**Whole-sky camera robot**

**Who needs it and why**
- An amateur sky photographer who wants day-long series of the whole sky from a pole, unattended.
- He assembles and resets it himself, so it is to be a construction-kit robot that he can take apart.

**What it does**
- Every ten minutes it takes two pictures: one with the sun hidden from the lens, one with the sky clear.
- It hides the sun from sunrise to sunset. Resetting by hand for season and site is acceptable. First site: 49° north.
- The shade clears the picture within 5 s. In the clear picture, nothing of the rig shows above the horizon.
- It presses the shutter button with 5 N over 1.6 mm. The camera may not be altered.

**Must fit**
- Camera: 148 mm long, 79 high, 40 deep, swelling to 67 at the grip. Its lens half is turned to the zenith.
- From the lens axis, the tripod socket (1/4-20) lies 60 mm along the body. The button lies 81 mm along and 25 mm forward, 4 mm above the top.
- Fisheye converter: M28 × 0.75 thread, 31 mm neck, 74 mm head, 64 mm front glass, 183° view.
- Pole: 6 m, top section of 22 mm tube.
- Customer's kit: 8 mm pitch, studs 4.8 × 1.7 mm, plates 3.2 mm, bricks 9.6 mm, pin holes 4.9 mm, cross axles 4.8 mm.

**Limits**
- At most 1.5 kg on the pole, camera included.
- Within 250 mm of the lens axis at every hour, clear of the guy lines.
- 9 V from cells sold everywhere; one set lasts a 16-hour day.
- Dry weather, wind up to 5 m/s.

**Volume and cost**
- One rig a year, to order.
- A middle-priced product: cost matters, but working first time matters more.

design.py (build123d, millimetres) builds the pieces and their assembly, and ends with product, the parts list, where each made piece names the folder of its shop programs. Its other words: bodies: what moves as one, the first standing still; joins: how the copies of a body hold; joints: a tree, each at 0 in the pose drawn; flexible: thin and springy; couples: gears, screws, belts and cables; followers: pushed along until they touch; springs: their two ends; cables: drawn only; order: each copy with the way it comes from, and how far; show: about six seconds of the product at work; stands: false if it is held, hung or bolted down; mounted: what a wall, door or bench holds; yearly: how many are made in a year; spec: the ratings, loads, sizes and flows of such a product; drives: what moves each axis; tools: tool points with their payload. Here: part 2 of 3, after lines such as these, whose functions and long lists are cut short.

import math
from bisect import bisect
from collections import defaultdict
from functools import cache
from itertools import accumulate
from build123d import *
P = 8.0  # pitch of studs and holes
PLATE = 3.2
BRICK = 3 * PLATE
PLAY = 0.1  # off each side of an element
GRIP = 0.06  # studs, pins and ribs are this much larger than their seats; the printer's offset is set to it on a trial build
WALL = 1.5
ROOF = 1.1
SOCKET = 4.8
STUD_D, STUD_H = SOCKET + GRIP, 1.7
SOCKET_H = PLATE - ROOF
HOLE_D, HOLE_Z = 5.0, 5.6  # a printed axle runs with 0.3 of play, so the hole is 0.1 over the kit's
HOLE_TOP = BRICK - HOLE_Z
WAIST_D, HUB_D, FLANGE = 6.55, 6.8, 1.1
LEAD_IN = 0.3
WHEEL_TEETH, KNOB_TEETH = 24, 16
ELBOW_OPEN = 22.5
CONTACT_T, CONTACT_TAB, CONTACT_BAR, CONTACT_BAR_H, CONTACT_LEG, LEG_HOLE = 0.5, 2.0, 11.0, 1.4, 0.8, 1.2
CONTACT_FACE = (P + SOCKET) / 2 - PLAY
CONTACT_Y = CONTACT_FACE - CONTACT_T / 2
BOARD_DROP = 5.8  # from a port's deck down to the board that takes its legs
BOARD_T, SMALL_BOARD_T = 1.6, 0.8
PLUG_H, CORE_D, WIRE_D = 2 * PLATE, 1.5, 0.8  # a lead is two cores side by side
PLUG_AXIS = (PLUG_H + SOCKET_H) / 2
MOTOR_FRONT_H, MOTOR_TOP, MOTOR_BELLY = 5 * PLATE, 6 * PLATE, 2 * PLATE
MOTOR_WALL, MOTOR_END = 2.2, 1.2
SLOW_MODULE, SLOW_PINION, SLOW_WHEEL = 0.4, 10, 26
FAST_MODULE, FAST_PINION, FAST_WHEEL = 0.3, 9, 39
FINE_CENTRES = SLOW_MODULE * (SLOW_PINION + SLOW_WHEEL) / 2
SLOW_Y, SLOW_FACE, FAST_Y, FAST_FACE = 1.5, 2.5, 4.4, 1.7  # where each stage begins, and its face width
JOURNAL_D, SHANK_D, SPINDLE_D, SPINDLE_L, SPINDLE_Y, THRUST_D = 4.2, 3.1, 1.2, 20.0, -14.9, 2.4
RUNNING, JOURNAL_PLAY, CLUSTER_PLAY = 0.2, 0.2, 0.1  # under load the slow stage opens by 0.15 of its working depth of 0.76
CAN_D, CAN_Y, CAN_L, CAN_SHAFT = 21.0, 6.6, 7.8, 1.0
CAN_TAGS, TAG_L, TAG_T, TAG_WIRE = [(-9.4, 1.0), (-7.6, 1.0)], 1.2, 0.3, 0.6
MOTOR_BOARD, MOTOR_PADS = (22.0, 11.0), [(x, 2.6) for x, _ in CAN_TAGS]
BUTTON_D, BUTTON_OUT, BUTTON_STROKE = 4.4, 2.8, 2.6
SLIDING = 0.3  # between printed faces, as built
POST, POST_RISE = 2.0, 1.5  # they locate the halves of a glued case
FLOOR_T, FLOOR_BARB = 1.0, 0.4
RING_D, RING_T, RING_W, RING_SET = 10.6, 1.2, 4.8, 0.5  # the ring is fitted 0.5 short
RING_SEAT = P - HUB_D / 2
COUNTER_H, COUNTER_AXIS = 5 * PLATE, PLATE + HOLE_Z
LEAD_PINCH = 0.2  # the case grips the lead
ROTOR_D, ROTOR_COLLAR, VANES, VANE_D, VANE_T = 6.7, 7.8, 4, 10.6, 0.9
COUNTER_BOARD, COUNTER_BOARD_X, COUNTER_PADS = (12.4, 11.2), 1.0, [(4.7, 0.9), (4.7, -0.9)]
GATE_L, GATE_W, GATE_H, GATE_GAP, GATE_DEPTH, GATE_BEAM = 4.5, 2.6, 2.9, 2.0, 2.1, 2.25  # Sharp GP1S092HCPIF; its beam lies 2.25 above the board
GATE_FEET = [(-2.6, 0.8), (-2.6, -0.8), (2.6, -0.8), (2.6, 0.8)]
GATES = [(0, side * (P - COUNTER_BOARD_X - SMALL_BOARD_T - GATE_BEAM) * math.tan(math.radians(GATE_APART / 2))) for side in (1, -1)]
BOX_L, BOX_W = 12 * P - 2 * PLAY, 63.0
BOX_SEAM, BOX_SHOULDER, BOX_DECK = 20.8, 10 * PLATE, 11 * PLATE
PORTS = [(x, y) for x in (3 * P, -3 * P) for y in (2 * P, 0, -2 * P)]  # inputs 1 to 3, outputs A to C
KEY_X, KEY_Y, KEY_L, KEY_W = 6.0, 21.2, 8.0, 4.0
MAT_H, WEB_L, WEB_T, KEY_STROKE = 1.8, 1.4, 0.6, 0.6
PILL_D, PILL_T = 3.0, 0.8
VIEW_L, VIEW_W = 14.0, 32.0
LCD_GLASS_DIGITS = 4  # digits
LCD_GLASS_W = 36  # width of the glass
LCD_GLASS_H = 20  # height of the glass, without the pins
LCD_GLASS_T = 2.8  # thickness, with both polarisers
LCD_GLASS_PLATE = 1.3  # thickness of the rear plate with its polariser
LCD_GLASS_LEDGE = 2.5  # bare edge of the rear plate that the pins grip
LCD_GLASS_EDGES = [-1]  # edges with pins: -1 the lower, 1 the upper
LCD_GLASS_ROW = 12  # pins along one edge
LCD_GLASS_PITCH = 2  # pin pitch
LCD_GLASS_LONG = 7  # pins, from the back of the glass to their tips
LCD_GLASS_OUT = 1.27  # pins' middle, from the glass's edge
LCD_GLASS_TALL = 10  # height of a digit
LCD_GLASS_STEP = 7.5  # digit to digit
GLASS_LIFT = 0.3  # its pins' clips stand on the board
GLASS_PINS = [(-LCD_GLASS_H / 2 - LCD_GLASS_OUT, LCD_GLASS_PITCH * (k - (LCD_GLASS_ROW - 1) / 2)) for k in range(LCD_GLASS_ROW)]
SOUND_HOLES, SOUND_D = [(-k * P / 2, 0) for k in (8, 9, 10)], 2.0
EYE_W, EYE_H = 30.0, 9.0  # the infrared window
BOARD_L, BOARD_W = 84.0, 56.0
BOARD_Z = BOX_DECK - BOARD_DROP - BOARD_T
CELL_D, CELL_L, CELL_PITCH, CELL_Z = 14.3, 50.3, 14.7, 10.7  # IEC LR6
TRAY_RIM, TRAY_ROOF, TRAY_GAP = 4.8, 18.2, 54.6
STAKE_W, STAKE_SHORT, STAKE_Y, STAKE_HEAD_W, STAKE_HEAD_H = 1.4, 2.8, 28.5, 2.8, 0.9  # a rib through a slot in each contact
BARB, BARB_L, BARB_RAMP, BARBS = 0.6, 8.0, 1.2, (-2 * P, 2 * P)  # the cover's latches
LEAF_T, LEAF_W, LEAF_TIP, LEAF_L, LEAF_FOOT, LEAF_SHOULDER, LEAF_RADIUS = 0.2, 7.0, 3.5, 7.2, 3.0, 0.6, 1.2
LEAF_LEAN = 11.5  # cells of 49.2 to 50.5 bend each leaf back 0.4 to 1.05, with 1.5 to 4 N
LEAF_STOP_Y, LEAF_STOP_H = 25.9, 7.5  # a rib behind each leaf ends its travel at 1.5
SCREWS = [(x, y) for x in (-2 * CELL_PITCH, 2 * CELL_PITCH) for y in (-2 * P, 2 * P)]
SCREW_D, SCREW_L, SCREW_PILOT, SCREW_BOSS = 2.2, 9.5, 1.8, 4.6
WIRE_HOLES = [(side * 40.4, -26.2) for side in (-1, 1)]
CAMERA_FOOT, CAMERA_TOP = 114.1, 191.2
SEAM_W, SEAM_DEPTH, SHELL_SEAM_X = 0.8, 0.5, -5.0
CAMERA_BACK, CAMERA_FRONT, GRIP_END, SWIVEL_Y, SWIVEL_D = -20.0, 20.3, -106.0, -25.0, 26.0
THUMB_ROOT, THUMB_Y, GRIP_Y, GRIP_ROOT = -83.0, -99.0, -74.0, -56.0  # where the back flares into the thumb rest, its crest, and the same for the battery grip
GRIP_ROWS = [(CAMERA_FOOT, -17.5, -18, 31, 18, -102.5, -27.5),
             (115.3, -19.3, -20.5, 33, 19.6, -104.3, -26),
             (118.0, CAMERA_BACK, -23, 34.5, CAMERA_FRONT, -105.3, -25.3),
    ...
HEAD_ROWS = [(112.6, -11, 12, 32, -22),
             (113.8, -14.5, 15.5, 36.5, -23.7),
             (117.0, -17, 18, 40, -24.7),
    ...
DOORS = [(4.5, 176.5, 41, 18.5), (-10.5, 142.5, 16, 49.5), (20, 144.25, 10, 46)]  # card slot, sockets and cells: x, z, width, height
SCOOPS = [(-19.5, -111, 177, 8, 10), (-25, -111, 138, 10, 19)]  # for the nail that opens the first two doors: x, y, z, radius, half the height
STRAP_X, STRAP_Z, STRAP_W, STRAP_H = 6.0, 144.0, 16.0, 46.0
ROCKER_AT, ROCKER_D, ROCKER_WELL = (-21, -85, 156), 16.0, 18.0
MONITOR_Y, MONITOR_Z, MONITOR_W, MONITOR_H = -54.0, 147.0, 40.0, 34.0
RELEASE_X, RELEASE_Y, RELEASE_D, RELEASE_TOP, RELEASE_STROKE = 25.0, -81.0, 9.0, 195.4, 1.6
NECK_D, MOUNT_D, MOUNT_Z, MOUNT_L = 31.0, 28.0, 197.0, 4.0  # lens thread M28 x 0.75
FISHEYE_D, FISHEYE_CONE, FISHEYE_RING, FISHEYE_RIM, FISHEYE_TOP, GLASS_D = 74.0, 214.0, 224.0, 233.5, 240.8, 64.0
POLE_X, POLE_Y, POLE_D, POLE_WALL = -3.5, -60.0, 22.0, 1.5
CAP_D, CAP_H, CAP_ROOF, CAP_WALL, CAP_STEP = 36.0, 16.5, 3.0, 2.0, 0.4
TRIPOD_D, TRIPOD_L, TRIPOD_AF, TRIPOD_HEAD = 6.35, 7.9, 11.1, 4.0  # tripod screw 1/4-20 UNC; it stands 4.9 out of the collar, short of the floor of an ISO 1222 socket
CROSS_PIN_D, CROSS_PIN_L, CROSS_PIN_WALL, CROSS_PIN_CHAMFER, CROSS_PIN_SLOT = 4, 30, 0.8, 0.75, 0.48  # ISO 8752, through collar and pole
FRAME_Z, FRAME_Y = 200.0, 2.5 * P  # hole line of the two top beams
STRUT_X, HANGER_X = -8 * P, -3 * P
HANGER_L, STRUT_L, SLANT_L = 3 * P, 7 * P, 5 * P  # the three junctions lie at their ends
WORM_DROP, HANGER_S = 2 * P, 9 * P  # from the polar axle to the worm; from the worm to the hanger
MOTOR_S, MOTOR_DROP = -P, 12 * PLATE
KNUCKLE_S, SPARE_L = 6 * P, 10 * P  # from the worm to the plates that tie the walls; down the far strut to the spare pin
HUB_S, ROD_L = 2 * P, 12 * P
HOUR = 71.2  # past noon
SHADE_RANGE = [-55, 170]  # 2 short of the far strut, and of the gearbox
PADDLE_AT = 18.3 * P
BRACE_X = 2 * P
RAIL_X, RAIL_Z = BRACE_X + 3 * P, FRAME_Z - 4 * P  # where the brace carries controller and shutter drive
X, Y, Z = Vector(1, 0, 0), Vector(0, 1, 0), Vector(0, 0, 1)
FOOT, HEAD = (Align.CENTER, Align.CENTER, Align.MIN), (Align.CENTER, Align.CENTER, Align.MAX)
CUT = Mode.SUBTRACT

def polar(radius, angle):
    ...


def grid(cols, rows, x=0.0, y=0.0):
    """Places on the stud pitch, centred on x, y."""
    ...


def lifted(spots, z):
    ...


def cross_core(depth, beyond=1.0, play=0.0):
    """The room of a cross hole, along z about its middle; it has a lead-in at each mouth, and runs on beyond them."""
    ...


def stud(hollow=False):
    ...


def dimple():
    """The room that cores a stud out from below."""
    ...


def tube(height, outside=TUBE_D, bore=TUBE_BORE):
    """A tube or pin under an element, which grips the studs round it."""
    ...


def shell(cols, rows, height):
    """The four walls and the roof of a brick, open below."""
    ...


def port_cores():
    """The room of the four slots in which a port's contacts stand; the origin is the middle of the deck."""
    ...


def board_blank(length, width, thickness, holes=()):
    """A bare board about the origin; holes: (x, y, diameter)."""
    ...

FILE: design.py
@cache
def make_touch_button():
    """Along z from its tip; the front flange keeps it in the case, the rear one presses the ring."""
    flange_z = BUTTON_OUT + WALL + PLAY
    length = 1.5 * P - PLAY + BUTTON_OUT + RING_SEAT - RING_D + RING_SET
    with BuildPart() as part:
        Cylinder(BUTTON_D / 2, length, align=FOOT)
        fillet(part.edges().sort_by(Axis.Z)[0], 1.4)
        with Locations((0, 0, length - 2.0)):
            Box(P, SOCKET, 2.0, align=FOOT)
        with Locations((0, 0, flange_z)):
            Box(P, SOCKET, ROOF, align=FOOT)
    return part.part


@cache
def make_touch_ring():
    """Spring and contact in one, drawn free. As the button flattens it, it swells sideways: after 0.8 of the stroke, at 0.2 N, it meets both blades.

    It takes 0.7 N at 1.7 of the stroke and 1.6 N at its end, and closes the input with some 500 ohm.
    """
    with BuildPart() as part:
        Cylinder(RING_D / 2, RING_W)
        Cylinder(RING_D / 2 - RING_T, RING_W, mode=CUT)
    return part.part


# Rotation sensor: the rotor lies along y at +x, the lead leaves at -x; the case parts at the rotor

@cache
def counter_cores():
    with BuildPart(mode=Mode.PRIVATE) as cores:
        with Locations(Location((P, 0, COUNTER_AXIS), (90, 0, 0))):
            Cylinder((ROTOR_D + SLIDING) / 2, 2 * P)
        with Locations((-2 * P, 0, COUNTER_AXIS)):
            Box(4 * WALL, CORE_D - LEAD_PINCH, 2 * CORE_D + RUNNING)
    return cores.part


@cache
def make_counter_base():
    length, width = 4 * P - 2 * PLAY, 2 * P - 2 * PLAY
    with BuildPart() as part:
        with Locations((0, 0, COUNTER_AXIS)):
            Box(length, width, COUNTER_AXIS, align=HEAD)
            Box(length - 2 * WALL, width - 2 * WALL, COUNTER_AXIS - PLATE, align=HEAD, mode=CUT)
        Box(3 * P + SOCKET, P + SOCKET, SOCKET_H, align=FOOT, mode=CUT)
        with lifted(grid(3, 1), 0):
            add(tube(SOCKET_H))
        with Locations(*[(COUNTER_BOARD_X + SMALL_BOARD_T / 2 + a * 1.1, b * 6.1, PLATE) for a in (-1, 1) for b in (-1, 1)]):
            Box(1.2, 1.6, 3.0, align=FOOT)
        with lifted([(x, side * (width - 2 * WALL - POST) / 2) for x in ((POST - length) / 2 + WALL, -P + POST) for side in (-1, 1)], PLATE):
            Box(POST, POST, COUNTER_AXIS - PLATE + POST_RISE, align=FOOT)
        add(counter_cores(), mode=CUT)
    return part.part


@cache
def make_counter_case():
    with BuildPart() as part:
        with Locations((0, 0, COUNTER_AXIS)):
            add(shell(4, 2, COUNTER_H - COUNTER_AXIS))
        with lifted(grid(4, 2), COUNTER_H):
            add(stud())
        with lifted(grid(4, 2), COUNTER_H - ROOF):
            add(dimple(), mode=CUT)
        add(counter_cores(), mode=CUT)
    return part.part


@cache
def make_counter_rotor():
    """Black vanes, as wide as their gaps, break the gates' beams; two collars run between the walls of the case."""
    length, collar = 2 * P - 2 * PLAY, (P + SOCKET - FLANGE) / 2 - RUNNING
    with BuildPart() as part:
        with BuildSketch():
            with PolarLocations(0, VANES, 180 / VANES):
                Polygon((0, 0), polar(VANE_D, -90 / VANES), polar(VANE_D, 90 / VANES), align=None)
            Circle(VANE_D / 2, mode=Mode.INTERSECT)
            Circle(ROTOR_D / 2)
        extrude(amount=VANE_T / 2, both=True)
        Cylinder(ROTOR_D / 2, length)
        with Locations((0, 0, -collar), (0, 0, collar)):
            Cylinder(ROTOR_COLLAR / 2, FLANGE)
        add(cross_core(length), mode=CUT)
    return part.part


@cache
def make_photo_gate():
    """A lamp and a phototransistor face each other across the slot, along x."""
    with BuildPart() as part:
        Box(GATE_L, GATE_W, GATE_H, align=FOOT)
        with Locations((0, 0, GATE_H - GATE_DEPTH)):
            Box(GATE_GAP, GATE_W, GATE_DEPTH, align=FOOT, mode=CUT)
        with lifted(GATE_FEET, 0):
            Box(0.8, 0.4, 0.15, align=FOOT)
    return part.part


@cache
def make_counter_board():
    return board_blank(*COUNTER_BOARD, SMALL_BOARD_T)


# Controller: the infrared window lies at +x, the underside on z = 0

@cache
def make_battery_cover():
    with BuildPart() as part:
        with Locations((0, 0, BOX_SEAM)):
            Box(BOX_L, BOX_W, BOX_SEAM - SOCKET_H, align=HEAD)
            Box(BOX_L - 2 * MOTOR_END, BOX_W - 2 * MOTOR_END, BOX_SEAM - PLATE - PLAY, align=HEAD, mode=CUT)
        with BuildSketch():
            Rectangle(BOX_L, 6 * P - 2 * PLAY)
            with Locations(*grid(11, 1)):
                Rectangle(WALL, BOX_W - 2 * WALL)
            Rectangle(11 * P + SOCKET, 5 * P + SOCKET, mode=CUT)
        extrude(amount=SOCKET_H)
        with lifted(grid(11, 5), 0):
            add(tube(SOCKET_H))
        with Locations(*[(x, side * BOX_W / 2, TRAY_ROOF - BARB_RAMP - RUNNING) for x in BARBS for side in (-1, 1)]):  # windows for the tray's barbs
            Box(BARB_L + 2 * RUNNING, 4 * MOTOR_END, BARB_RAMP + RUNNING + BARB - PLAY, align=FOOT, mode=CUT)
    return part.part


def cell_places():
    return [(k - 2.5) * CELL_PITCH for k in range(6)]


def contact_places():
    """The contacts that put the cells in series: (number of cells met, x, side)."""
    return [(2, k * CELL_PITCH, 1 if k % 2 == 0 else -1) for k in range(-2, 3)] + [(1, x, -1) for x in cell_places()[::5]]


def stake_length(cells):
    """Between the centres of a rib's round ends."""
    return CELL_PITCH if cells == 2 else STAKE_SHORT


@cache
def make_battery_tray():
    """Open below; the cells' contacts are heat-staked to its rim, its roof carries the board, and four barbs hold the cover."""
    inset, top = 2 * (MOTOR_END + PLAY), TRAY_ROOF + WALL
    length, width = BOX_L - inset, BOX_W - inset
    with BuildPart() as part:
        with Locations((0, 0, TRAY_ROOF)):
            Box(length, width, TRAY_ROOF - TRAY_RIM, align=HEAD)
            Box(length, width, WALL, align=FOOT)
        with BuildSketch(*[Plane.YZ.offset(x) for x in BARBS]):
            with Locations((0, TRAY_ROOF)):  # the cover rides up 27 degrees, and lets go over 45
                Polygon((width / 2 - PLAY, -BARB_RAMP - 2 * PLAY), (width / 2 + BARB, 0), (width / 2 - PLAY, BARB + PLAY), align=None)
            mirror(about=Plane.YZ)
        extrude(amount=BARB_L / 2, both=True)
        with Locations((0, 0, TRAY_RIM)):
            Box(6 * CELL_PITCH + 1.2, TRAY_GAP, TRAY_ROOF - TRAY_RIM, align=FOOT, mode=CUT)
        with Locations(*[((k - 2) * CELL_PITCH, y, TRAY_ROOF - 3.0) for k in range(5) for y in (-P, P)]):
            Box(ROOF, P, 3.0, align=FOOT)
        with lifted([(x, side * (LEAF_STOP_Y + 1.0)) for x in cell_places() for side in (-1, 1)], TRAY_ROOF - LEAF_STOP_H):
            Box(ROOF, 2.0, LEAF_STOP_H, align=FOOT)
        for across_rib, height in ((STAKE_W, LEAF_T + STAKE_HEAD_H), (STAKE_HEAD_W, STAKE_HEAD_H)):
            with BuildSketch(Plane.XY.offset(TRAY_RIM - LEAF_T - STAKE_HEAD_H)):
                for cells, x, side in contact_places():
                    with Locations((x, side * STAKE_Y)):
                        SlotCenterToCenter(stake_length(cells), across_rib)
            extrude(amount=height)
        with Locations(*[(x, y, top) for x in (-4.75 * P, 0, 4.75 * P) for y in (-KEY_Y, KEY_Y)]):
            Cylinder(1.2, BOARD_Z - top, align=FOOT)
        with lifted(SCREWS, TRAY_ROOF):
            Cylinder(SCREW_D / 2 + PLAY, WALL, align=FOOT, mode=CUT)
        with lifted(WIRE_HOLES, TRAY_ROOF):
            Cylinder(WIRE_D, WALL, align=FOOT, mode=CUT)
    return part.part


@cache
def make_controller_top():
    rise, deck_w = BOX_SHOULDER - BOX_SEAM, 6 * P + 2 * WALL
    studs = grid(2, 6, 3 * P) + grid(2, 6, -3 * P)
    plain = grid(2, 6, 5 * P) + grid(2, 6, -5 * P)
    with BuildPart() as part:
        with Locations((0, 0, BOX_SEAM)):
            Box(BOX_L, BOX_W, rise, align=FOOT)
        with Locations((0, 0, BOX_SHOULDER)):
            Box(BOX_L, deck_w, PLATE, align=FOOT)
        with Locations((0, 0, BOX_SEAM)):
            Box(BOX_L - 2 * WALL, BOX_W - 2 * WALL, rise - WALL, align=FOOT, mode=CUT)
        with Locations((0, 0, BOX_SHOULDER - WALL)):
            Box(BOX_L - 2 * WALL, deck_w - 2 * WALL, PLATE, align=FOOT, mode=CUT)
        with lifted(SCREWS, TRAY_ROOF + WALL):
            Cylinder(SCREW_BOSS / 2, BOX_DECK - TRAY_ROOF - 2 * WALL, align=FOOT)
            Cylinder(SCREW_PILOT / 2, BOX_DECK - TRAY_ROOF - 2 * WALL, align=FOOT, mode=CUT)
        with lifted([(0, -KEY_Y), (0, KEY_Y)], BOARD_Z + BOARD_T + MAT_H):  # they hold the key mats down
            Box(ROOF, KEY_W, BOARD_DROP - MAT_H - WALL, align=FOOT)
        with lifted(studs + plain, BOX_DECK):
            add(stud())
        with lifted(PORTS, BOX_DECK):
            add(port_cores(), mode=CUT)
        with Locations((0, 0, BOX_DECK - WALL)):
            Box(VIEW_L, VIEW_W, WALL, align=FOOT, mode=CUT)
            with Locations(*SOUND_HOLES):
                Cylinder(SOUND_D / 2, WALL, align=FOOT, mode=CUT)
        with BuildSketch(Plane.XY.offset(BOX_DECK)):
            with GridLocations(2 * KEY_X, 2 * KEY_Y, 2, 2):
                SlotOverall(KEY_L + 2 * RUNNING, KEY_W + 2 * RUNNING)
        extrude(amount=-WALL, mode=CUT)
        with Locations((BOX_L / 2, 0, BOX_SEAM)):
            Box(4 * WALL, EYE_W, EYE_H, align=FOOT, mode=CUT)
    return part.part


@cache
def make_infrared_window():
    """It lies on z = 0 with its outer face; the flange stands behind the wall."""
    with BuildPart() as part:
        with BuildSketch():
            Rectangle(EYE_W + GRIP, EYE_H, align=(Align.CENTER, Align.MIN))
        extrude(amount=WALL + PLAY)
        with Locations((0, 0, WALL + PLAY)):
            Box(EYE_W + 2 * WALL, EYE_H + 0.5, ROOF, align=(Align.CENTER, Align.MIN, Align.MIN))
    return part.part


@cache
def make_display_window():
    with BuildPart() as part:
        Box(VIEW_L + GRIP, VIEW_W + GRIP, WALL, align=FOOT)
        Box(VIEW_L + 2, VIEW_W + 2, FLOOR_T - PLAY, align=HEAD)
    return part.part


def make_lcd_glass_glass():
    with BuildPart() as glass:
        with Locations((0, 0, LCD_GLASS_PLATE / 2)):
            Box(LCD_GLASS_W, LCD_GLASS_H, LCD_GLASS_PLATE)
        with Locations((0, 0, (LCD_GLASS_PLATE + LCD_GLASS_T) / 2)):
            Box(LCD_GLASS_W, LCD_GLASS_H, LCD_GLASS_T - LCD_GLASS_PLATE)
        for edge in LCD_GLASS_EDGES:  # the front plate stops short, so that the pins reach the rear plate's contacts
            with Locations((0, edge * (LCD_GLASS_H - LCD_GLASS_LEDGE) / 2, (LCD_GLASS_PLATE + LCD_GLASS_T) / 2)):
                Box(LCD_GLASS_W, LCD_GLASS_LEDGE, LCD_GLASS_T - LCD_GLASS_PLATE, mode=Mode.SUBTRACT)
    return glass.part


def make_lcd_glass_pins():
    with BuildPart() as pins:
        for edge in LCD_GLASS_EDGES:
            inner, outer = edge * (LCD_GLASS_H / 2 - 1.5), edge * (LCD_GLASS_H / 2 + LCD_GLASS_OUT)
            with BuildSketch(Plane.YZ):  # a clip with two jaws, and its leg
                with BuildLine():
                    Polyline((inner, LCD_GLASS_PLATE), (inner, LCD_GLASS_PLATE + 0.3), (outer + 0.15 * edge, LCD_GLASS_PLATE + 0.3), (outer + 0.15 * edge, -LCD_GLASS_LONG), (outer - 0.15 * edge, -LCD_GLASS_LONG),
                             (outer - 0.15 * edge, -0.3), (inner, -0.3), (inner, 0), (edge * LCD_GLASS_H / 2, 0), (edge * LCD_GLASS_H / 2, LCD_GLASS_PLATE), close=True)
                make_face()
            clip = extrude(amount=0.3, both=True, mode=Mode.PRIVATE)
            with Locations(*[((i - (LCD_GLASS_ROW - 1) / 2) * LCD_GLASS_PITCH, 0, 0) for i in range(LCD_GLASS_ROW)]):
                add(clip)
    return pins.part


def make_lcd_glass_digits():
    bar, wide = 0.12 * LCD_GLASS_TALL, 0.75 * LCD_GLASS_STEP
    middle = -sum(LCD_GLASS_EDGES) * LCD_GLASS_LEDGE / 2
    with BuildPart() as digits:
        with BuildSketch(Plane.XY.offset(LCD_GLASS_T)):
            for i in range(LCD_GLASS_DIGITS):
                x = (i - (LCD_GLASS_DIGITS - 1) / 2) * LCD_GLASS_STEP
                with Locations(*[(x, middle + k * (LCD_GLASS_TALL - bar) / 2) for k in (-1, 0, 1)]):
                    Rectangle(wide - 2 * bar - 0.2, bar)
                with Locations(*[(x + s * (wide - bar) / 2, middle + k * LCD_GLASS_TALL / 4) for s in (-1, 1) for k in (-1, 1)]):
                    Rectangle(bar, LCD_GLASS_TALL / 2 - 0.3)
        extrude(amount=0.05)
    return digits.part


@cache
def key_mat():
    """Two rubber keys on a mat that lies on the board; each hangs between two webs."""
    keys = [(-KEY_X, 0), (KEY_X, 0)]
    with BuildPart() as part:
        with BuildSketch():
            RectangleRounded(2 * (KEY_X + WEB_L + ROOF) + KEY_L, KEY_W + 2, 0.5)
        extrude(amount=MAT_H)
        with BuildSketch():
            with Locations(*keys):
                SlotOverall(KEY_L, KEY_W)
        extrude(amount=BOARD_DROP + 2.0)
        fillet(part.edges().group_by(Axis.Z)[-1], 1.0)
        with lifted(keys, 0):
            Box(KEY_L + 2 * WEB_L, 2 * KEY_W, MAT_H - WEB_T, align=FOOT, mode=CUT)
    return part.part


def pill_places():
    return [Pos(side * KEY_X, 0, KEY_STROKE) for side in (-1, 1)]


@cache
def make_key_pill():
    """A disc of conductive rubber, which closes a key's two lands."""
    with BuildPart() as part:
        Cylinder(PILL_D / 2, PILL_T, align=FOOT)
    return part.part


@cache
def make_keypad():
    """The mat is cured onto a pill under each key."""
    with BuildPart() as part:
        add(key_mat())
        with Locations(*pill_places()):
            add(make_key_pill(), mode=CUT)
    return part.part


def board_holes():
    return [(x, y, SCREW_BOSS + 0.6) for x, y in SCREWS] + [(x, y + side * CONTACT_Y, LEG_HOLE) for x, y in PORTS for side in (-1, 1)] + [(x, y, 0.9) for x, y in GLASS_PINS]


@cache
def make_controller_board():
    return board_blank(BOARD_L, BOARD_W, BOARD_T, board_holes())


def cell_contact(cells):
    """A foot on z = 0 that goes over a rib of the tray, and a tapered leaf for each cell, which leans toward +y; it is drawn free."""
    spots = [(k - (cells - 1) / 2) * CELL_PITCH for k in range(cells)]
    bend, radius = 90 - LEAF_LEAN, LEAF_RADIUS + LEAF_T / 2
    with BuildPart() as part:
        with BuildSketch():
            Rectangle((cells - 1) * CELL_PITCH + LEAF_W + 2 * LEAF_SHOULDER, LEAF_FOOT, align=(Align.CENTER, Align.MAX))
            with Locations((0, -LEAF_FOOT / 2)):
                SlotCenterToCenter(stake_length(cells), STAKE_W + PLAY, mode=CUT)
        extrude(amount=LEAF_T)
        for x in spots:
            with BuildSketch(Plane.YZ.offset(x)):
                with BuildLine():
                    JernArc((0, LEAF_T / 2), (1, 0), radius, bend)
                trace(line_width=LEAF_T)
            extrude(amount=LEAF_W / 2, both=True)
            with BuildSketch(Plane(Pos(x, 0, LEAF_T + LEAF_RADIUS) * Rot(bend, 0, 0) * Pos(0, 0, -radius))):
                Polygon((-LEAF_W / 2, 0), (LEAF_W / 2, 0), (LEAF_TIP / 2, LEAF_L), (-LEAF_TIP / 2, LEAF_L), align=None)
            extrude(amount=LEAF_T / 2, both=True)
    return part.part


@cache
def make_cell_bridge(): return cell_contact(2)
@cache
def make_cell_terminal(): return cell_contact(1)


@cache
def make_cell():
    with BuildPart() as part:
        Cylinder(CELL_D / 2, CELL_L - 1.2, align=FOOT)
        chamfer(part.edges().filter_by(GeomType.CIRCLE), 0.4)
        Cylinder(2.55, CELL_L, align=FOOT)
    return part.part


@cache
def make_screw():
    with BuildPart() as part:
        with BuildSketch(Plane.XZ):
            Polygon((0, -SCREW_L), (0.2, -SCREW_L), (SCREW_D / 2, 1.76 - SCREW_L), (SCREW_D / 2, 0), (2.1, 0), (2.1, 1.05), (1.4, 1.8), (0, 1.8), align=None)
        revolve(axis=Axis.Z)
        with Locations(Location((0, 0, 1.8), (0, 0, 0)), Location((0, 0, 1.8), (0, 0, 90))):
            Box(2.2, 0.5, 2.0, mode=CUT)
    return part.part


# Camera and converter, drawn where they stand

def levels(rows, count=26):
    """Rows at even steps, on curves that pass through the given ones and never overshoot them."""
    steps = [math.hypot(b[0] - a[0], 2 * max(abs(v - u) for u, v in zip(a[1:], b[1:]))) for a, b in zip(rows, rows[1:])]
    rates = [[(v - u) / h for u, v in zip(a, b)] for a, b, h in zip(rows, rows[1:], steps)]
    slopes = [rates[0], *([2 * p * q / (p + q) if p * q > 0 else 0 for p, q in zip(a, b)] for a, b in zip(rates, rates[1:])), rates[-1]]
    starts, out = [0, *accumulate(steps)], []
    for i in range(count):
        along = starts[-1] * i / (count - 1)
        k = min(bisect(starts, along), len(steps)) - 1
        h, t = steps[k], (along - starts[k]) / steps[k]
        out.append([(1 + 2 * t) * (1 - t) ** 2 * a + t * (1 - t) ** 2 * h * p + t * t * (3 - 2 * t) * b + t * t * (t - 1) * h * q for a, b, p, q in zip(rows[k], rows[k + 1], slopes[k], slopes[k + 1])])
    return out


def skin(rows, plan, inset=0.0):
    """A body lofted through its levels. plan gives each level's corners: x, y, and the shares of the side before and the side after that round it."""
    low, high = rows[0][0], rows[-1][0]
    with BuildPart(mode=Mode.PRIVATE) as part:
        for z, *sizes in levels(rows):
            corners = plan(inset, *sizes)
            spots = [Vector(x, y) for x, y, _, _ in corners]
            ends = [(b + (a - b) * before, b, b + (c - b) * after) for a, b, c, (_, _, before, after) in zip(spots[-1:] + spots, spots, spots[1:] + spots[:1], corners)]
            with BuildSketch(Plane.XY.offset(z + inset * (low + high - 2 * z) / (high - low))):
                with BuildLine():
                    for bend, following in zip(ends, ends[1:] + ends[:1]):
                        Bezier(*bend)
                        if (bend[-1] - following[0]).length > PLAY:
                            Line(bend[-1], following[0])
                make_face()
        loft()
    return part.part


def grip_plan(inset, back, thumb, grip, front, end, side):
    back, thumb, grip, front, end, side = back + inset, thumb + inset, grip - inset, front - inset, end + inset, side - inset
    crest = end + THUMB_Y - GRIP_END
    return [(back, side, 0.15, 0.1), (back, THUMB_ROOT, 0.1, 0.5), (thumb, crest, 0.5, 0.5), (thumb + 9, end, 0.5, 0.2), (grip - 4, end, 0.35, 0.5),
            (grip, GRIP_Y, 0.5, 0.55), (front, GRIP_ROOT, 0.45, 0.25), (front, side, 0.2, 0.15)]


def head_plan(inset, back, front, end, side):
    back, front, end, side = back + inset, front - inset, end - inset, side + inset
    return [(back, side, 0.2, 0.14), (front, side, 0.14, 0.14), (front, end, 0.3, 0.5), (back, end, 0.5, 0.2)]


def camera_seams():
    """The room of the grooves round the doors and between the shells: thin walls, less what lies under the skin."""
    with BuildPart(mode=Mode.PRIVATE) as part:
        with BuildSketch(Plane.XZ.offset(1 - GRIP_END)):
            for x, z, width, tall in DOORS:
                with BuildSketch(mode=Mode.PRIVATE) as ring:
                    RectangleRounded(width + SEAM_W, tall + SEAM_W, 2 + SEAM_W)
                    RectangleRounded(width - SEAM_W, tall - SEAM_W, 2, mode=CUT)
                with Locations((x, z)):
                    add(ring.sketch)
        extrude(amount=-12)
        with Locations((SHELL_SEAM_X, GRIP_END - 1, DOORS[0][1] + DOORS[0][3] / 2)):
            Box(SEAM_W, SWIVEL_Y - GRIP_END - 7, 10, align=(Align.CENTER, Align.MIN, Align.MIN))
        add(skin(GRIP_ROWS, grip_plan, SEAM_DEPTH), mode=CUT)
    return part.part

def camera_grip():
    """The half with monitor, dials and battery grip; its back flares into the thumb rest, which the cradle's tyre presses."""
    with BuildPart(mode=Mode.PRIVATE) as part:
        add(skin(GRIP_ROWS, grip_plan))
        add(camera_seams(), mode=CUT)
        for (x, y, z, radius, tall), (middle, _, width, _) in zip(SCOOPS, DOORS):
            with BuildPart(mode=CUT):
                with BuildSketch(Plane((x, y, z), x_dir=X, z_dir=-Y)):
                    Ellipse(radius, tall)
                    split(bisect_by=Plane.YZ)
                revolve(axis=Axis((x, y, z), Z))
                split(bisect_by=Plane.YZ.offset(middle - width / 2), keep=Keep.BOTTOM)
        with BuildSketch(Plane.XZ.offset(SEAM_DEPTH - GRIP_END)):  # strap channel
            with Locations((STRAP_X, STRAP_Z)):
                RectangleRounded(STRAP_W, STRAP_H, 3.5)
        extrude(amount=-2.8, taper=45, mode=CUT)
        with Locations((STRAP_X, GRIP_END + 1.8, STRAP_Z + STRAP_H / 2 - 5)):  # strap lug, and its ribs
            Box(STRAP_W - 2, 2.0, 2.0)
            with Locations((-4.6, 0, 0), (-2.6, 0, 0), (4.6, 0, 0)):
                Box(1.0, 2.6, 6.0)
        with BuildSketch(Plane.YZ.offset(CAMERA_BACK + SEAM_DEPTH)):  # bezel of the monitor
            with Locations((MONITOR_Y, MONITOR_Z)):
                RectangleRounded(MONITOR_W + 2 + 2 * SEAM_W, MONITOR_H + 2 + 2 * SEAM_W, 3 + SEAM_W)
                RectangleRounded(MONITOR_W + 2, MONITOR_H + 2, 3, mode=CUT)
        extrude(amount=-2, mode=CUT)
        with BuildSketch(Plane.YZ.offset(CAMERA_BACK + 1)):
            with Locations((MONITOR_Y, MONITOR_Z)):
                RectangleRounded(MONITOR_W, MONITOR_H, 2)
        extrude(amount=-2, mode=CUT)
        with BuildSketch(Plane.YZ.offset(CAMERA_BACK + 1)):  # buttons and zoom rocker
            with Locations((-37, 175), (-47, 175), (-42, 122.5), (-54, 122.5), (-66, 122.5)):
                Ellipse(3.5, 2.5)
            with Locations((-63, 176.5), (-72, 176.5)):
                Circle(3.6)
        extrude(amount=-2.2, taper=10)
        with Locations(Plane(ROCKER_AT, z_dir=(-1, 0.1, 0))):  # four-way rocker, in a well
            with Locations((0, 0, -1)):
                Cone(ROCKER_WELL / 2, ROCKER_WELL / 2 + 8, 8, align=FOOT, mode=CUT)
            Cylinder(ROCKER_D / 2, 3.6)
            with Locations((0, 0, 0.9)):
                Cone(2.5, ROCKER_D / 2 - 0.6, 1.0, align=FOOT, mode=CUT)
        with BuildSketch(Plane.XY.offset(CAMERA_TOP - 3)):  # command dial
            with Locations((-11.5, -81)):
                Circle(9.5)
                with PolarLocations(9.5, 28):
                    Rectangle(1.2, 0.9, mode=CUT)
        extrude(amount=4.6)
        with Locations((RELEASE_X, RELEASE_Y, CAMERA_TOP - 4)):  # mode dial round the shutter button
            Cylinder(8.2, 4.2, align=FOOT)
            with Locations((0, 0, 4.2)):
                Cone(8.2, 6.5, 1.2, align=FOOT)
            Cylinder(RELEASE_D / 2 + PLAY, 6, align=FOOT, mode=CUT)
        with Locations((2, -50, CAMERA_TOP)):  # status display
            Box(12, 32, 2 * SEAM_W, mode=CUT)
        with Locations((POLE_X, POLE_Y, CAMERA_FOOT)):
            Cylinder(TRIPOD_D / 2, 6, align=FOOT, mode=CUT)
    return part.part


def camera_head():
    """The half with lens, viewfinder and flash, swung to the zenith."""
    with BuildPart(mode=Mode.PRIVATE) as part:
        add(skin(HEAD_ROWS, head_plan))
        with Locations((0, 0, CAMERA_TOP - 5)):
            Cylinder(NECK_D / 2 - 1.0, 5, align=FOOT)
        with Locations((0, 0, CAMERA_TOP)):
            Cylinder(NECK_D / 2, MOUNT_Z - CAMERA_TOP, align=FOOT)
            Cylinder(MOUNT_D / 2, MOUNT_Z - CAMERA_TOP, align=FOOT, mode=CUT)
        with Locations((-3.5, 29, CAMERA_TOP), (6, 29, CAMERA_TOP)):  # windows of viewfinder and flash
            Box(7, 9, 1.6, mode=CUT)
        with BuildSketch(Plane.YZ.offset(-16)):  # cap of the flash socket
            with Locations((13, 182.5)):
                RectangleRounded(13, 9, 2.5)
        extrude(amount=-3, mode=CUT)
        with Locations((0, 21, HEAD_ROWS[0][0])):  # eyepiece
            Cylinder(5, 3, mode=CUT)
    return part.part


@cache
def make_camera():
    """The two halves and the swivel between them, which the rig holds still."""
    with BuildPart() as part:
        add(camera_grip())
        add(camera_head())
        with Locations(Location((0, SWIVEL_Y, (CAMERA_FOOT + CAMERA_TOP) / 2), (90, 0, 0))):
            Cylinder(SWIVEL_D / 2, 2)
    return part.part


@cache
def make_monitor():
    with BuildPart() as part:
        with BuildSketch(Plane.YZ.offset(CAMERA_BACK + 1)):
            with Locations((MONITOR_Y, MONITOR_Z)):
                RectangleRounded(MONITOR_W, MONITOR_H, 2)
        extrude(amount=-0.8)
    return part.part


@cache
def make_shutter_button():
    with BuildPart() as part:
        with Locations((RELEASE_X, RELEASE_Y, CAMERA_TOP - 4 + RELEASE_STROKE)):
            Cylinder(RELEASE_D / 2, RELEASE_TOP - CAMERA_TOP + 4 - RELEASE_STROKE, align=FOOT)
        fillet(part.edges().sort_by(Axis.Z)[-1], 0.8)
    return part.part


@cache
def make_fisheye_barrel():
    rim, neck, mount = FISHEYE_D / 2, NECK_D / 2, MOUNT_D / 2
    groove = FISHEYE_RING + 4
    with BuildPart() as part:
        with BuildSketch(Plane.XZ) as profile:
            Polygon((0, MOUNT_Z - MOUNT_L), (mount, MOUNT_Z - MOUNT_L), (mount, MOUNT_Z), (neck, MOUNT_Z), (neck, FISHEYE_CONE + 1), (rim - 2, FISHEYE_RING - 0.6), (rim, FISHEYE_RING),
                    (rim, groove), (rim - 0.4, groove + 0.3), (rim, groove + 0.6), (rim, FISHEYE_RIM - 0.8), (rim - 0.8, FISHEYE_RIM), (0, FISHEYE_RIM), align=None)
            fillet(profile.vertices().sort_by_distance((neck, FISHEYE_CONE + 1, 0))[0], 4)
        revolve(axis=Axis.Z)
    return part.part


@cache
def make_fisheye_glass():
    with BuildPart() as part:
        with BuildSketch(Plane.XZ):
            with BuildLine():
                TangentArc((0, FISHEYE_TOP), (GLASS_D / 2, FISHEYE_RIM), tangent=(1, 0))
                Polyline((GLASS_D / 2, FISHEYE_RIM), (0, FISHEYE_RIM), (0, FISHEYE_TOP))
            make_face()
        revolve(axis=Axis.Z)
    return part.part


# The pole's top

POLE_L = CAMERA_FOOT - CAP_ROOF - TRIPOD_HEAD - 0.2  # the rest of the 6 m pole is left out
POLE_SEAT = CAP_H - (CAMERA_FOOT - POLE_L)
CROSS_PIN_Z = 4.6  # above the collar's rim


@cache
def make_pole():
    with BuildPart() as part:
        Cylinder(POLE_D / 2, POLE_L, align=FOOT)
        Cylinder(POLE_D / 2 - POLE_WALL, POLE_L, align=FOOT, mode=CUT)
        with Locations(Location((0, 0, POLE_L - POLE_SEAT + CROSS_PIN_Z), (0, 90, 0))):
            Cylinder(CROSS_PIN_D / 2, CAP_D, mode=CUT)
    return part.part


@cache
def make_pole_collar():
    """A ribbed cap, open below; a hexagon pocket keeps the tripod screw from turning."""
    seat, under = POLE_SEAT, CAP_H - CAP_ROOF
    rim, sleeve, hub = CAP_D / 2, (POLE_D - GRIP) / 2, TRIPOD_AF / 2 + CAP_WALL
    with BuildPart() as part:
        with BuildSketch(Plane.XZ) as section:
            Polygon((rim, 0), (rim, CAP_H), (0, CAP_H), (0, seat), (hub, seat), (hub, under), (sleeve - CAP_STEP, under),
                    (sleeve - CAP_STEP, seat), (sleeve, seat), (sleeve, LEAD_IN), (sleeve + LEAD_IN, 0),
                    (sleeve + CAP_WALL, 0), (sleeve + CAP_WALL, under), (rim - CAP_WALL, under), (rim - CAP_WALL, 0), align=None)
            fillet(section.vertices().sort_by_distance((rim, CAP_H, 0))[0], 1.0)
        revolve(axis=Axis.Z)
        for radius, low in ((rim - 1.75 * CAP_WALL, 0), (sleeve - CAP_WALL / 2, seat + LEAD_IN)):
            with Locations((0, 0, low)):
                with PolarLocations(radius, 6, 30):
                    Box(2 * CAP_WALL + 0.6, WALL, under - low + 1, align=FOOT)
        with BuildSketch(Plane.XY.offset(seat)):
            RegularPolygon((TRIPOD_AF - GRIP) / 2, 6, major_radius=False)
        extrude(amount=under - seat, mode=CUT)
        Cylinder(TRIPOD_D / 2 + RUNNING, CAP_H, align=FOOT, mode=CUT)
        with Locations(Location((0, 0, CROSS_PIN_Z), (0, 90, 0))):
            Cylinder(CROSS_PIN_D / 2, 2 * CAP_D, mode=CUT)
    return part.part


@cache
def make_cross_pin():
    """A slotted spring pin from z = 0 down; the slot faces -y."""
    with BuildPart() as part:
        with Locations((0, 0, -CROSS_PIN_L / 2)):
            Cylinder(CROSS_PIN_D / 2, CROSS_PIN_L)
            chamfer(part.edges().filter_by(GeomType.CIRCLE), CROSS_PIN_CHAMFER, CROSS_PIN_WALL / 2)
            Cylinder(CROSS_PIN_D / 2 - CROSS_PIN_WALL, CROSS_PIN_L, mode=CUT)
        with Locations((0, -CROSS_PIN_D / 2, -CROSS_PIN_L / 2)):
            Box(CROSS_PIN_SLOT, CROSS_PIN_D, CROSS_PIN_L, mode=CUT)
    return part.part


@cache
def make_tripod_screw():
    """The head lies under z = 0, the thread points to +z."""
    with BuildPart() as part:
        with BuildSketch():
            RegularPolygon(TRIPOD_AF / 2, 6, major_radius=False)
        extrude(amount=-TRIPOD_HEAD)
        Cylinder(TRIPOD_D / 2, TRIPOD_L, align=FOOT)
    return part.part


# Building instructions. Each call of put() places one copy, names the way it comes from, and says what grips it.

places, bodies, joins = defaultdict(list), defaultdict(list), []
joints, couples, followers, springs, wires = [], [], [], [], []


class Stage:
    """A group that is built aside, in a frame of its own."""

    def __init__(self, name, frame=Location()):
        self.name, self.frame, self.steps = name, frame, []

    def point(self, *at):
        return [round(v, 3) for v in (self.frame * Pos(*at)).position]

    def way(self, direction):
        return [round(v, 5) for v in (Rot(self.frame.orientation) * Pos(direction)).position]

    def put(self, piece, at, way=None, body=None, travel=40, step=None, **held):
        places[piece].append(self.frame * at)
        copy = f"{piece}-{len(places[piece])}"
        if body:
            bodies[body].append(copy)
        joins.extend([copy, other, kind] for kind, others in held.items() for other in ([others] if isinstance(others, str) else others))
        if step == "with":
            self.steps[-1]["put"].append(copy)
        else:
            self.steps.append({"put": [copy], **({"from": self.way(way), "travel": travel} if way else {}), **(step or {})})
        return copy

    def take(self, other, way=None, travel=60, step=None):
        self.steps += [{"group": other.name, "steps": other.steps}, {"put": ["@" + other.name], **({"from": self.way(way), "travel": travel} if way else {}), **(step or {})}]

    def joint(self, name, at, axis, kind="hinge", **more):
        joints.append({"name": name, "type": kind, "on": "frame", "moves": name, "at": self.point(*at), "axis": self.way(axis), **more})


def join(kind, copy, *others):
    joins.extend([copy, other, kind] for other in others)


def foot(x, y, z, up=Z, along=X):
    """A brick or plate, by the middle of its foot; any other piece by its origin and its z and x axes."""
    return Plane((x, y, z), x_dir=along, z_dir=up).location


def holes(x, y, z, up=Z, along=X):
    """A beam, by the middle of its line of holes."""
    return foot(x, y, z, up, along) * Pos(0, 0, -HOLE_Z)


def across(x, y, z, turn=0.0, toward=-1):
    """An axle, bush, pin, gear or flat beam with its z axis along y, turned as seen from -y."""
    cos, sin = polar(1, turn)
    return foot(x, y, z, toward * Y, Vector(cos, 0, sin))


def meshing(turn, count, other, line):
    """The angle of a gear of `other` teeth that stands in the direction `line` from one at the angle `turn`."""
    return line + 180 + 180 / other - (turn - line) * count / other


def run(start, between, end):
    """Points and headings of a smooth run that leaves start along its x axis and enters end against its x axis."""
    spots = [start.position, *map(Vector, between), end.position]
    turns = [(b - a).normalized() + (c - b).normalized() for a, b, c in zip(spots, spots[1:], spots[2:])]
    return spots, [Plane(start).x_dir, *[way.normalized() for way in turns], -Plane(end).x_dir]


def cable(diameter, finish, spots, ways):
    wires.append({"d": diameter, "finish": finish, "through": [["frame", [round(v, 2) for v in spot], [round(v, 3) for v in way]] for spot, way in zip(spots, ways)]})


def wire(diameter, colour, start, *between, end):
    cable(diameter, colour + " plastic", *run(start, between, end))


def lead(start, *between, end):
    """Two cores side by side; once clear of the first end, they twist evenly from its y axis to that of the other."""
    spots, ways = run(start, between, end)
    sides = [Plane(start).y_dir]
    for way in ways[1:]:
        sides.append((sides[-1] - way * sides[-1].dot(way)).normalized())
    twist = (sides[-1].get_signed_angle(Plane(end).y_dir, ways[-1]) + 90) % 180 - 90
    sides = [side.rotate(Axis((0, 0, 0), way), twist * max(k - 1, 0) / (len(ways) - 2)) for k, (side, way) in enumerate(zip(sides, ways))]
    for half in (-CORE_D / 2, CORE_D / 2):
        cable(CORE_D, "black rubber", [spot + side * half for spot, side in zip(spots, sides)], ways)


def plug(stage, at, way, **held):
    """One end of a lead; returns the copy, and the place where the lead leaves it."""
    copy = stage.put("Plug", at, way, **held)
    for turn in (0, 180):
        stage.put("Plug contact", at * Rot(0, 0, turn), step="with")
    return copy, stage.frame * at * Pos(CONTACT_FACE, 0, PLUG_AXIS)


def contacts(stage, port, way, case, piece="Port contact"):
    """The two contacts of a port."""
    return [stage.put(piece, port * across(0, side * CONTACT_Y + CONTACT_T / 2, 0), way, press=case) for side in (-1, 1)]


def geared_motor(name, frame, turn):
    """Two spur stages from a flat 9 V motor to the cross shaft. All is laid in the upturned case and soldered there from its open side; the base comes last."""
    unit = Stage(name + " motor", frame)
    slow, fast, rotor = name + " motor shaft", name + " cluster", name + " rotor"
    cluster_turn = meshing(turn, SLOW_WHEEL, SLOW_PINION, 0)
    case = unit.put("Motor case", Location())
    strips = contacts(unit, Location((0, -P, MOTOR_FRONT_H), (0, 0, 90)), -Z, case)
    unit.put("Motor board", Pos(0, -P, MOTOR_FRONT_H - BOARD_DROP - SMALL_BOARD_T), -Z, solder=strips)
    train = Stage(name + " gear train", frame)  # it is meshed in a nest, and laid into the case's seats as one
    can = train.put("Motor can", across(0, 0, HOLE_Z), glue=case)
    pinion = train.put("Motor rotor", across(0, 0, HOLE_Z, meshing(cluster_turn, FAST_WHEEL, FAST_PINION, 180)), body=rotor, step="with")
    pair = Stage(name + " cluster gear", frame)
    cluster = pair.put("Motor cluster", across(FINE_CENTRES, 0, HOLE_Z, cluster_turn), body=fast)
    wheel = pair.put("Cluster wheel", across(FINE_CENTRES, 0, HOLE_Z, cluster_turn), Y, fast, press=cluster)
    train.take(pair, -Y)
    train.put("Spindle", across(FINE_CENTRES, SPINDLE_Y + SPINDLE_L, HOLE_Z), -Y)
    shaft = train.put("Motor shaft", across(0, 0, HOLE_Z, turn), -Y, slow)
    unit.take(train, -Z)
    base = unit.put("Motor base", Location(), -Z, glue=case)  # epoxy on the rims, clear of the bearings; the gears are greased
    for (x, y), (_, tag), colour in zip(MOTOR_PADS, CAN_TAGS, ("black", "red")):
        pad, low = MOTOR_FRONT_H - BOARD_DROP - SMALL_BOARD_T, HOLE_Z + tag
        bow = [unit.point(x, y - P + (pad - low) * (1 - math.cos(a)), pad - (pad - low) * math.sin(a)) for a in (math.pi / 4, math.pi / 2)]
        wire(TAG_WIRE, colour, frame * foot(x, y - P, pad, Y, -Z), *bow, end=frame * foot(x, CAN_Y - TAG_L, low, Z, -Y))
    unit.joint(slow, (0, -2 * P + 1, HOLE_Z), Y)
    unit.joint(fast, (FINE_CENTRES, SLOW_Y + SLOW_FACE / 2, HOLE_Z), Y)
    unit.joint(rotor, (0, CAN_Y + 1, HOLE_Z), Y)
    couples.append({"follows": fast, "drive": slow, "ratio": -SLOW_WHEEL / SLOW_PINION, "between": [cluster, shaft]})
    couples.append({"follows": rotor, "drive": fast, "ratio": -FAST_WHEEL / FAST_PINION, "between": [pinion, wheel]})
    unit.base, unit.case, unit.shaft, unit.drive = base, case, shaft, [can, pinion]
    unit.port = frame * Pos(0, -P, MOTOR_FRONT_H)
    return unit


def touch_sensor(name, frame):
    """The button flattens a ring of conductive rubber until it bridges the port's two contacts; nothing is soldered or glued."""
    unit = Stage(name + " sensor", frame)
    tip = -1.5 * P + PLAY - BUTTON_OUT
    case = unit.put("Touch case", Location())
    contacts(unit, Pos(-P / 2, 0, BRICK), -Z, case, "Touch contact")
    path = {"path": [[(BUTTON_OUT + WALL + 0.3) * v for v in unit.way(X)], [20 * v for v in unit.way(-Z)]]}
    unit.button = unit.put("Touch button", foot(tip, 0, HOLE_Z, X, Y), body=name + " button", step=path)
    ring = unit.put("Touch ring", Pos(RING_SEAT - RING_D / 2, 0, HOLE_Z), -Z)
    unit.floor = unit.put("Touch floor", Location(), -Z, snap=case)
    unit.joint(name + " button", (-1.5 * P + 1, 0, HOLE_Z), X, "slide", range=[0, BUTTON_STROKE])
    springs.append({"copy": ring, "from": ["frame", unit.point(RING_SEAT, 0, HOLE_Z)], "to": [name + " button", unit.point(RING_SEAT - RING_D, 0, HOLE_Z)]})
    unit.case, unit.port = case, frame * Pos(-P / 2, 0, BRICK)
    return unit


def rotation_sensor(frame, turn, body):
    """Four vanes pass through two slotted gates: 16 counts a turn. The rotor is laid into the gates, and goes in with their board."""
    unit, card = Stage("rotation sensor", frame), Stage("rotation sensor card", frame)
    face = foot(COUNTER_BOARD_X, 0, COUNTER_AXIS, X, Y)
    board = card.put("Counter board", face)
    for x, y in GATES:
        card.put("Photo gate", face * Pos(x, y, SMALL_BOARD_T), X, solder=board)
    unit.rotor = card.put("Counter rotor", across(P, 0, COUNTER_AXIS, turn), X, body)
    unit.base = unit.put("Counter base", Location())
    unit.take(card, Z)
    join("glue", board, unit.base)
    unit.put("Counter case", Location(), Z, glue=unit.base)  # epoxy on the rims
    unit.outlet = frame * foot(COUNTER_BOARD_X, COUNTER_PADS[0][0], COUNTER_AXIS, Y, -X)
    return unit


def controller(frame):
    """Six AA cells in series under the board; three inputs, three outputs, display and keys above it."""
    unit, tray, card = Stage("controller", frame), Stage("battery tray", frame), Stage("controller card", frame)
    top = unit.put("Controller top", Location())
    unit.put("Display window", Pos(0, 0, BOX_DECK - WALL), -Z, press=top)
    unit.put("Infrared window", foot(BOX_L / 2, 0, BOX_SEAM, -X, -Y), -Z, glue=top)
    strips = [strip for x, y in PORTS for strip in contacts(unit, Pos(x, y, BOX_DECK), -Z, top)]
    board = card.put("Controller board", Pos(0, 0, BOARD_Z))
    glass = Location((0, 0, BOARD_Z + BOARD_T + GLASS_LIFT), (0, 0, -90))
    clips = card.put("Display pins", glass, Z, solder=board)
    pane = card.put("Display glass", glass, step="with", glue=clips)
    card.put("Display digits", glass, step="with", glue=pane)  # one bought unit: the digits lie inside the glass
    for side in (-1, 1):
        keys = Stage(f"key mat {side:+}", frame * Pos(0, side * KEY_Y, BOARD_Z + BOARD_T))
        pills = [keys.put("Key pill", at, Z) for at in pill_places()]
        keys.put("Keypad", Location(), Z, overmould=pills)
        card.take(keys, Z)
    unit.take(card, -Z)
    join("solder", board, *strips)
    leaves = [tray.put("Cell bridge" if cells == 2 else "Cell terminal", foot(x, side * (STAKE_Y - LEAF_FOOT / 2), TRAY_RIM - LEAF_T, Z, -side * X), -Z) for cells, x, side in contact_places()]
    floor = tray.put("Battery tray", Location(), Z, stake=leaves)  # it is lowered onto the contacts, which lie in the staking nest
    unit.take(tray, -Z)
    for x, y in SCREWS:
        unit.put("Screw", foot(x, y, TRAY_ROOF, -Z), -Z)
    for k, x in enumerate(cell_places()):
        side = 1 if k % 2 else -1
        unit.put("Cell", foot(x, -side * CELL_L / 2, CELL_Z, side * Y, side * X), -Z)
    unit.cover = unit.put("Battery cover", Location(), -Z, snap=floor)
    for (x, y), colour in zip(WIRE_HOLES, ("red", "black")):
        root = math.copysign(cell_places()[-1] + LEAF_W / 2, x)
        wire(WIRE_D, colour, frame * foot(root, y, TRAY_RIM + WIRE_D / 2, X, Z), unit.point(x, y, TRAY_ROOF - WALL), end=frame * foot(x, y, BOARD_Z, X, -Z))
    unit.top = top
    return unit


# The latitude triangle: strut and slant beam meet at the third junction
STRUT_TOP, HANGER_FOOT = Vector(STRUT_X, 0, FRAME_Z), Vector(HANGER_X, 0, FRAME_Z - HANGER_L)
SPAN = (STRUT_TOP - HANGER_FOOT).length
LATITUDE = math.degrees(math.acos((SPAN**2 + SLANT_L**2 - STRUT_L**2) / (2 * SPAN * SLANT_L)) - math.atan2(HANGER_L, HANGER_X - STRUT_X))
POLAR = Pos(HANGER_FOOT) * Rot(0, -LATITUDE, 0) * Pos(-HANGER_S, 0, WORM_DROP)  # x along the earth's axis, from the worm wheel
STRUT_S = HANGER_S - SLANT_L
STRUT_FOOT = (POLAR * Pos(STRUT_S, 0, -WORM_DROP)).position
ARM = POLAR * Rot(-HOUR, 0, 0)  # z along the short rod
ELBOW_R = ROD_L + P
FOREARM = ARM * Pos(HUB_S, 0, ELBOW_R) * Rot(0, -ELBOW_OPEN, 0)  # x along the long rod
CONTROLLER = foot(RAIL_X + HOLE_TOP, 2 * P, RAIL_Z, X, Z)


def shade_drive():
    """Built with its studs away from the polar axle: motor, two face gears, worm, wheel."""
    box = Stage("shade drive", POLAR)
    put, up, side_y = box.put, -Z, 1.5 * P
    bearing_s, tail_s, worm = 4 * P, -4 * P, -WORM_DROP
    deck, roof = worm + HOLE_Z, worm - HOLE_TOP
    worm_turn = 270 - WHEEL_TEETH * HOUR
    gear_turn = meshing(worm_turn, WHEEL_TEETH, WHEEL_TEETH, math.degrees(math.atan2(WORM_DROP - MOTOR_DROP, MOTOR_S)))

    bars = [put("Open stud plate", foot(s, 0, deck + 2 * PLATE, up, Y), up) for s in (-bearing_s, bearing_s)]
    ties = [put("Plate 1x4", foot(-3 * P, y, deck + PLATE, up), up, press=bars[0]) for y in (-side_y, side_y)]
    shoes = [put(piece, foot(s, y, deck + PLATE, up), up, press=bars[1]) for piece, s, y in (("Plate 1x4", 3 * P, -side_y), ("Plate 1x2", 4 * P, side_y))]
    greens = [put("Axle brick", holes(tail_s, y, worm, up), up, press=tie) for y, tie in zip((-side_y, side_y), ties)]
    longs = [put("Beam 10", holes(2 * P, -side_y, worm, up), up, press=[ties[0], shoes[0]]), put("Beam 4", holes(-P, side_y, worm, up), up, press=ties[1])]
    heads = [longs[0], put("Beam 4", holes(5 * P, side_y, worm, up), up, press=shoes[1])]  # the arm sinks through the gap in the far wall
    shelf = put("Plate 2x4", foot(-2 * P, 2 * P, deck + 2 * PLATE, up, Y), -up, press=ties[1])
    counter = rotation_sensor(POLAR * foot(-P, 3 * P, deck + PLATE, up), -worm_turn, "shade worm")
    box.take(counter, up)
    join("press", counter.base, shelf)

    thread = put("Worm", across(0, 0, worm, worm_turn), up, "shade worm")  # PTFE grease for plastics on its thread, thrust rings and journals
    shaft = put("Axle 8", across(0, P, worm, worm_turn), -Y, "shade worm", 80, press=counter.rotor)
    put("Half bush", across(0, 4.25 * P, worm, worm_turn), Y, "shade worm", press=shaft)
    stub = put("Axle pin", across(2 * P, -2 * P, worm, 90, 1), -Y, snap=longs[0])
    pair = Stage("face gear", POLAR)  # the gear's teeth pass between the flanges of the bush
    driven = pair.put("Gear 24", across(0, -2.5 * P, worm, worm_turn), body="shade worm", press=shaft)
    pair.put("Slim bush", across(2 * P, -2.5 * P, worm, 90), X, press=stub)
    box.take(pair, -Y)

    post = greens[0]
    for k in (0, 1):
        post = put("Plate 1x2", foot(tail_s, -side_y, roof - k * PLATE, up), up, press=post)
    post = put("Beam 2", holes(tail_s, -side_y, worm - 2 * P, up), up, press=post)
    put("Brick 1x2", foot(tail_s, -side_y, roof - 2 * P, up), up, press=post)
    bed = [put("Plate 2x4", foot(-2 * P, 0, roof, up, Y), up, press=longs), put("Plate 1x2", foot(0, -side_y, roof, up), up, press=longs[0])]
    block = put("Brick 2x4", foot(MOTOR_S, -P, roof - PLATE, up), up, press=bed)
    motor = geared_motor("shade", POLAR * foot(MOTOR_S, 0, HOLE_Z - MOTOR_DROP, up, -X), gear_turn)
    box.take(motor, up)
    join("press", motor.base, block)
    driver = put("Gear 24", across(MOTOR_S, -2.5 * P, -MOTOR_DROP, gear_turn), -Y, "shade motor shaft", press=motor.shaft)

    peg = put("Pin", across(tail_s, -2 * P, worm - 2 * P), -Y, snap=post)
    brace = put("Beam 6", holes(tail_s, -2.5 * P, worm - 2 * P, -X, Z), -Y, snap=peg)
    bolt = put("Axle 6", across(tail_s, -P, worm), -Y, travel=60, press=greens)
    put("Bush", across(tail_s, -3.5 * P, worm), -Y, press=bolt)
    pegs = [put("Axle pin grey", across(tail_s, -3 * P, worm - k * P, 0, 1), -Y, snap=brace) for k in (1, 3)]
    bracket = put("Angle link", across(tail_s, -3.25 * P, worm - 3 * P, 90), -Y, press=pegs)
    sensor_s, sensor_t = tail_s - 2 * P, worm - 3 * P
    stalk = put("Axle 5", across(sensor_s, -side_y, sensor_t), -Y, travel=60, press=bracket)
    put("Half bush", across(sensor_s, -3.75 * P, sensor_t), -Y, press=stalk)
    for k in (2.5, 1.5):
        put("Bush", across(sensor_s, -k * P, sensor_t), Y, press=stalk)

    def on_axle(s):
        return Rot(-HOUR, 0, 0) * foot(s, 0, 0, X, Z)

    # The polar axle is threaded on the bench, one piece at a time, and pressed on by the studs of its bearing blocks
    polar_axle = Stage("polar axle", POLAR)
    spindle = polar_axle.put("Axle 12", on_axle(-P / 2), body="shade")
    wheel, hub = [polar_axle.put(piece, on_axle(s), X, "shade", 60, press=spindle) for piece, s in (("Gear 24", 0), ("Axle connector", HUB_S))]
    keepers = [polar_axle.put("Keeper", foot(s, 0, 0, X, -Z), side * X, travel=60) for side, s in ((-1, -2 * P), (1, bearing_s - P))]
    for side, bar in zip((-1, 1), bars):
        join("press", polar_axle.put("Bearing block", foot(side * bearing_s, 0, 0, up, Y), side * X), bar)
        polar_axle.put("Bush", on_axle(side * (bearing_s + P)), side * X, "shade", press=spindle)
    box.take(polar_axle, -up)
    # Both keepers are pinned through the near wall, so the polar axle stays even if its bearings' studs give
    put("Axle 5", across(-2 * P, -P / 2, worm), -Y, travel=60, press=keepers[0])
    put("Axle 3", across(bearing_s - P, -side_y, worm), -Y, travel=60, press=keepers[1])
    cams = [put("Cam", on_axle(sensor_s + k * P / 4) * Rot(0, 0, 180), -X, "shade", press=spindle) for k in (1, -1)]
    home = touch_sensor("noon", POLAR * foot(sensor_s + HOLE_Z, 0, sensor_t + P, -X, -Z))
    home.put("Plate 2x3", Pos(0, 0, -PLATE), -Z, press=home.floor)
    box.take(home, Y)
    join("press", home.case, stalk)

    box.junctions = []
    for side, long in zip((-1, 1), heads):
        peg = put("Pin", across(KNUCKLE_S, side * 2 * P, worm), side * Y, snap=long)
        slant = put("Slant beam", across(HANGER_S - 6 * P, side * 2.5 * P, worm), side * Y, snap=peg)
        box.junctions.append(put("Long pin", across(STRUT_S, side * 3 * P, worm, -LATITUDE, -side), side * Y, press=slant, snap=long))  # its slit stands upright, so both halves carry
    # Plates over and under the two walls box the junction with the struts in
    lay_on = {"path": [[(STUD_H + RUNNING) * v for v in box.way(Z)], [6 * P * v for v in box.way(X)]]}
    put("Plate 2x6 black", foot(KNUCKLE_S, 0, deck + PLATE, up, Y), step=lay_on, press=heads)
    put("Plate 2x4 black", foot(KNUCKLE_S, 0, roof, up, Y), up, press=heads)

    box.joint("shade", (bearing_s, 0, 0), X, range=SHADE_RANGE)
    box.joint("shade worm", (0, -side_y, worm), Y)
    couples.append({"follows": "shade worm", "drive": "shade", "ratio": -WHEEL_TEETH, "between": [thread, wheel]})
    couples.append({"follows": "shade motor shaft", "drive": "shade worm", "ratio": -1, "between": [driver, driven]})
    followers.append({"joint": "noon button", "between": [home.button, cams[0]], "toward": -1})
    box.hub, box.motor, box.sensor, box.counter = hub, motor, home, counter
    return box


def arm():
    """Two rods, an elbow and the paddle. The long rod sets the season: 12 studs shade a sun 8 degrees north, 2 studs one 25 south, 12 + 8 one 25 north."""
    rods, paddle = Stage("arm", FOREARM), Stage("paddle", FOREARM * Pos(PADDLE_AT, 0, -HOLE_Z - 3 * PLATE))
    stem_x = -3 * P

    def lay(piece, at, way=Z, **held):
        return paddle.put(piece, at, way, "shade", **held)

    halves = [lay("Wedge plate", foot(0, 0, 0, Z, side * Y)) for side in (1, -1)]
    lay("Plate 2x6 blue", foot(0, 0, PLATE, Z, Y), press=halves)
    neck = lay("Plate 2x3 black", foot(stem_x + P / 2, 0, PLATE), press=halves[0])
    lay("Plate 1x2 black", foot(stem_x - P / 2, 0, 0, Z, Y), -Z, press=neck)
    pad = lay("Plate 2x2", foot(stem_x + P, 0, 2 * PLATE), press=neck)
    seats = [lay("Axle brick", foot(stem_x + P + k * P / 2, 0, 3 * PLATE, Z, Y), press=pad) for k in (-1, 1)]

    elbow = rods.put("Elbow", across(0, 0, 0, -90 - ELBOW_OPEN), body="shade")
    drop = Rot(0, ELBOW_OPEN, 0)
    rods.root = rods.put("Axle 12 grey", drop * Pos(0, 0, -ELBOW_R / 2), (drop * Pos(-Z)).position, "shade", press=elbow)
    long = rods.put("Axle 12", foot(ELBOW_R / 2, 0, 0, X, Y), X, "shade", press=elbow)
    joiner = rods.put("Axle joiner", foot(ROD_L + P / 2, 0, 0, X, Y), X, "shade", press=long)
    wrist = rods.put("Axle 5", foot(ROD_L + 3 * P, 0, 0, X, Y), X, "shade", press=joiner)
    rods.take(paddle, X)
    join("press", wrist, *seats)
    rods.tip = halves[0]
    return rods


def top_frame():
    """Two beams between cross plates; the camera's lens ring stands in the square between them."""
    top = Stage("top frame")
    put, under, over = top.put, FRAME_Z - HOLE_Z - PLATE, FRAME_Z + HOLE_TOP
    bars = [("Plate 1x6", STRUT_X - P / 2), ("Plate 2x6", HANGER_X), ("Plate 1x6", BRACE_X + P / 2)]
    beams = [put("Beam 12", holes(HANGER_X, side * FRAME_Y, FRAME_Z), side * Y) for side in (-1, 1)]
    for level, way in ((over, Z), (under, -Z)):
        for piece, x in bars:
            put(piece, foot(x, 0, level, Z, Y), way, press=beams)
    top.pins = []
    for side, rail in zip((-1, 1), beams):
        put("Plate 1x4", foot(0, side * FRAME_Y, under), -Z, press=rail)
        top.pins.append((put("Pin", across(STRUT_X, side * 3 * P, FRAME_Z), side * Y, snap=rail),
                         put("Axle pin", across(HANGER_X, side * 3 * P, FRAME_Z, 0, -side), side * Y, snap=rail)))
    pegs = [put("Pin", across(x, -3 * P, FRAME_Z), -Y, snap=beams[0]) for x in (BRACE_X - P, BRACE_X)]
    top.brace = put("Brace beam", across(BRACE_X, -3.5 * P, FRAME_Z), -Y, snap=pegs)
    top.lock_pin = put("Axle pin", across(HANGER_X + HANGER_L, 3 * P, FRAME_Z), Y, snap=beams[1])
    top.stay_pin = put("Axle pin", across(BRACE_X, 3 * P, FRAME_Z), Y, snap=beams[1])
    return top
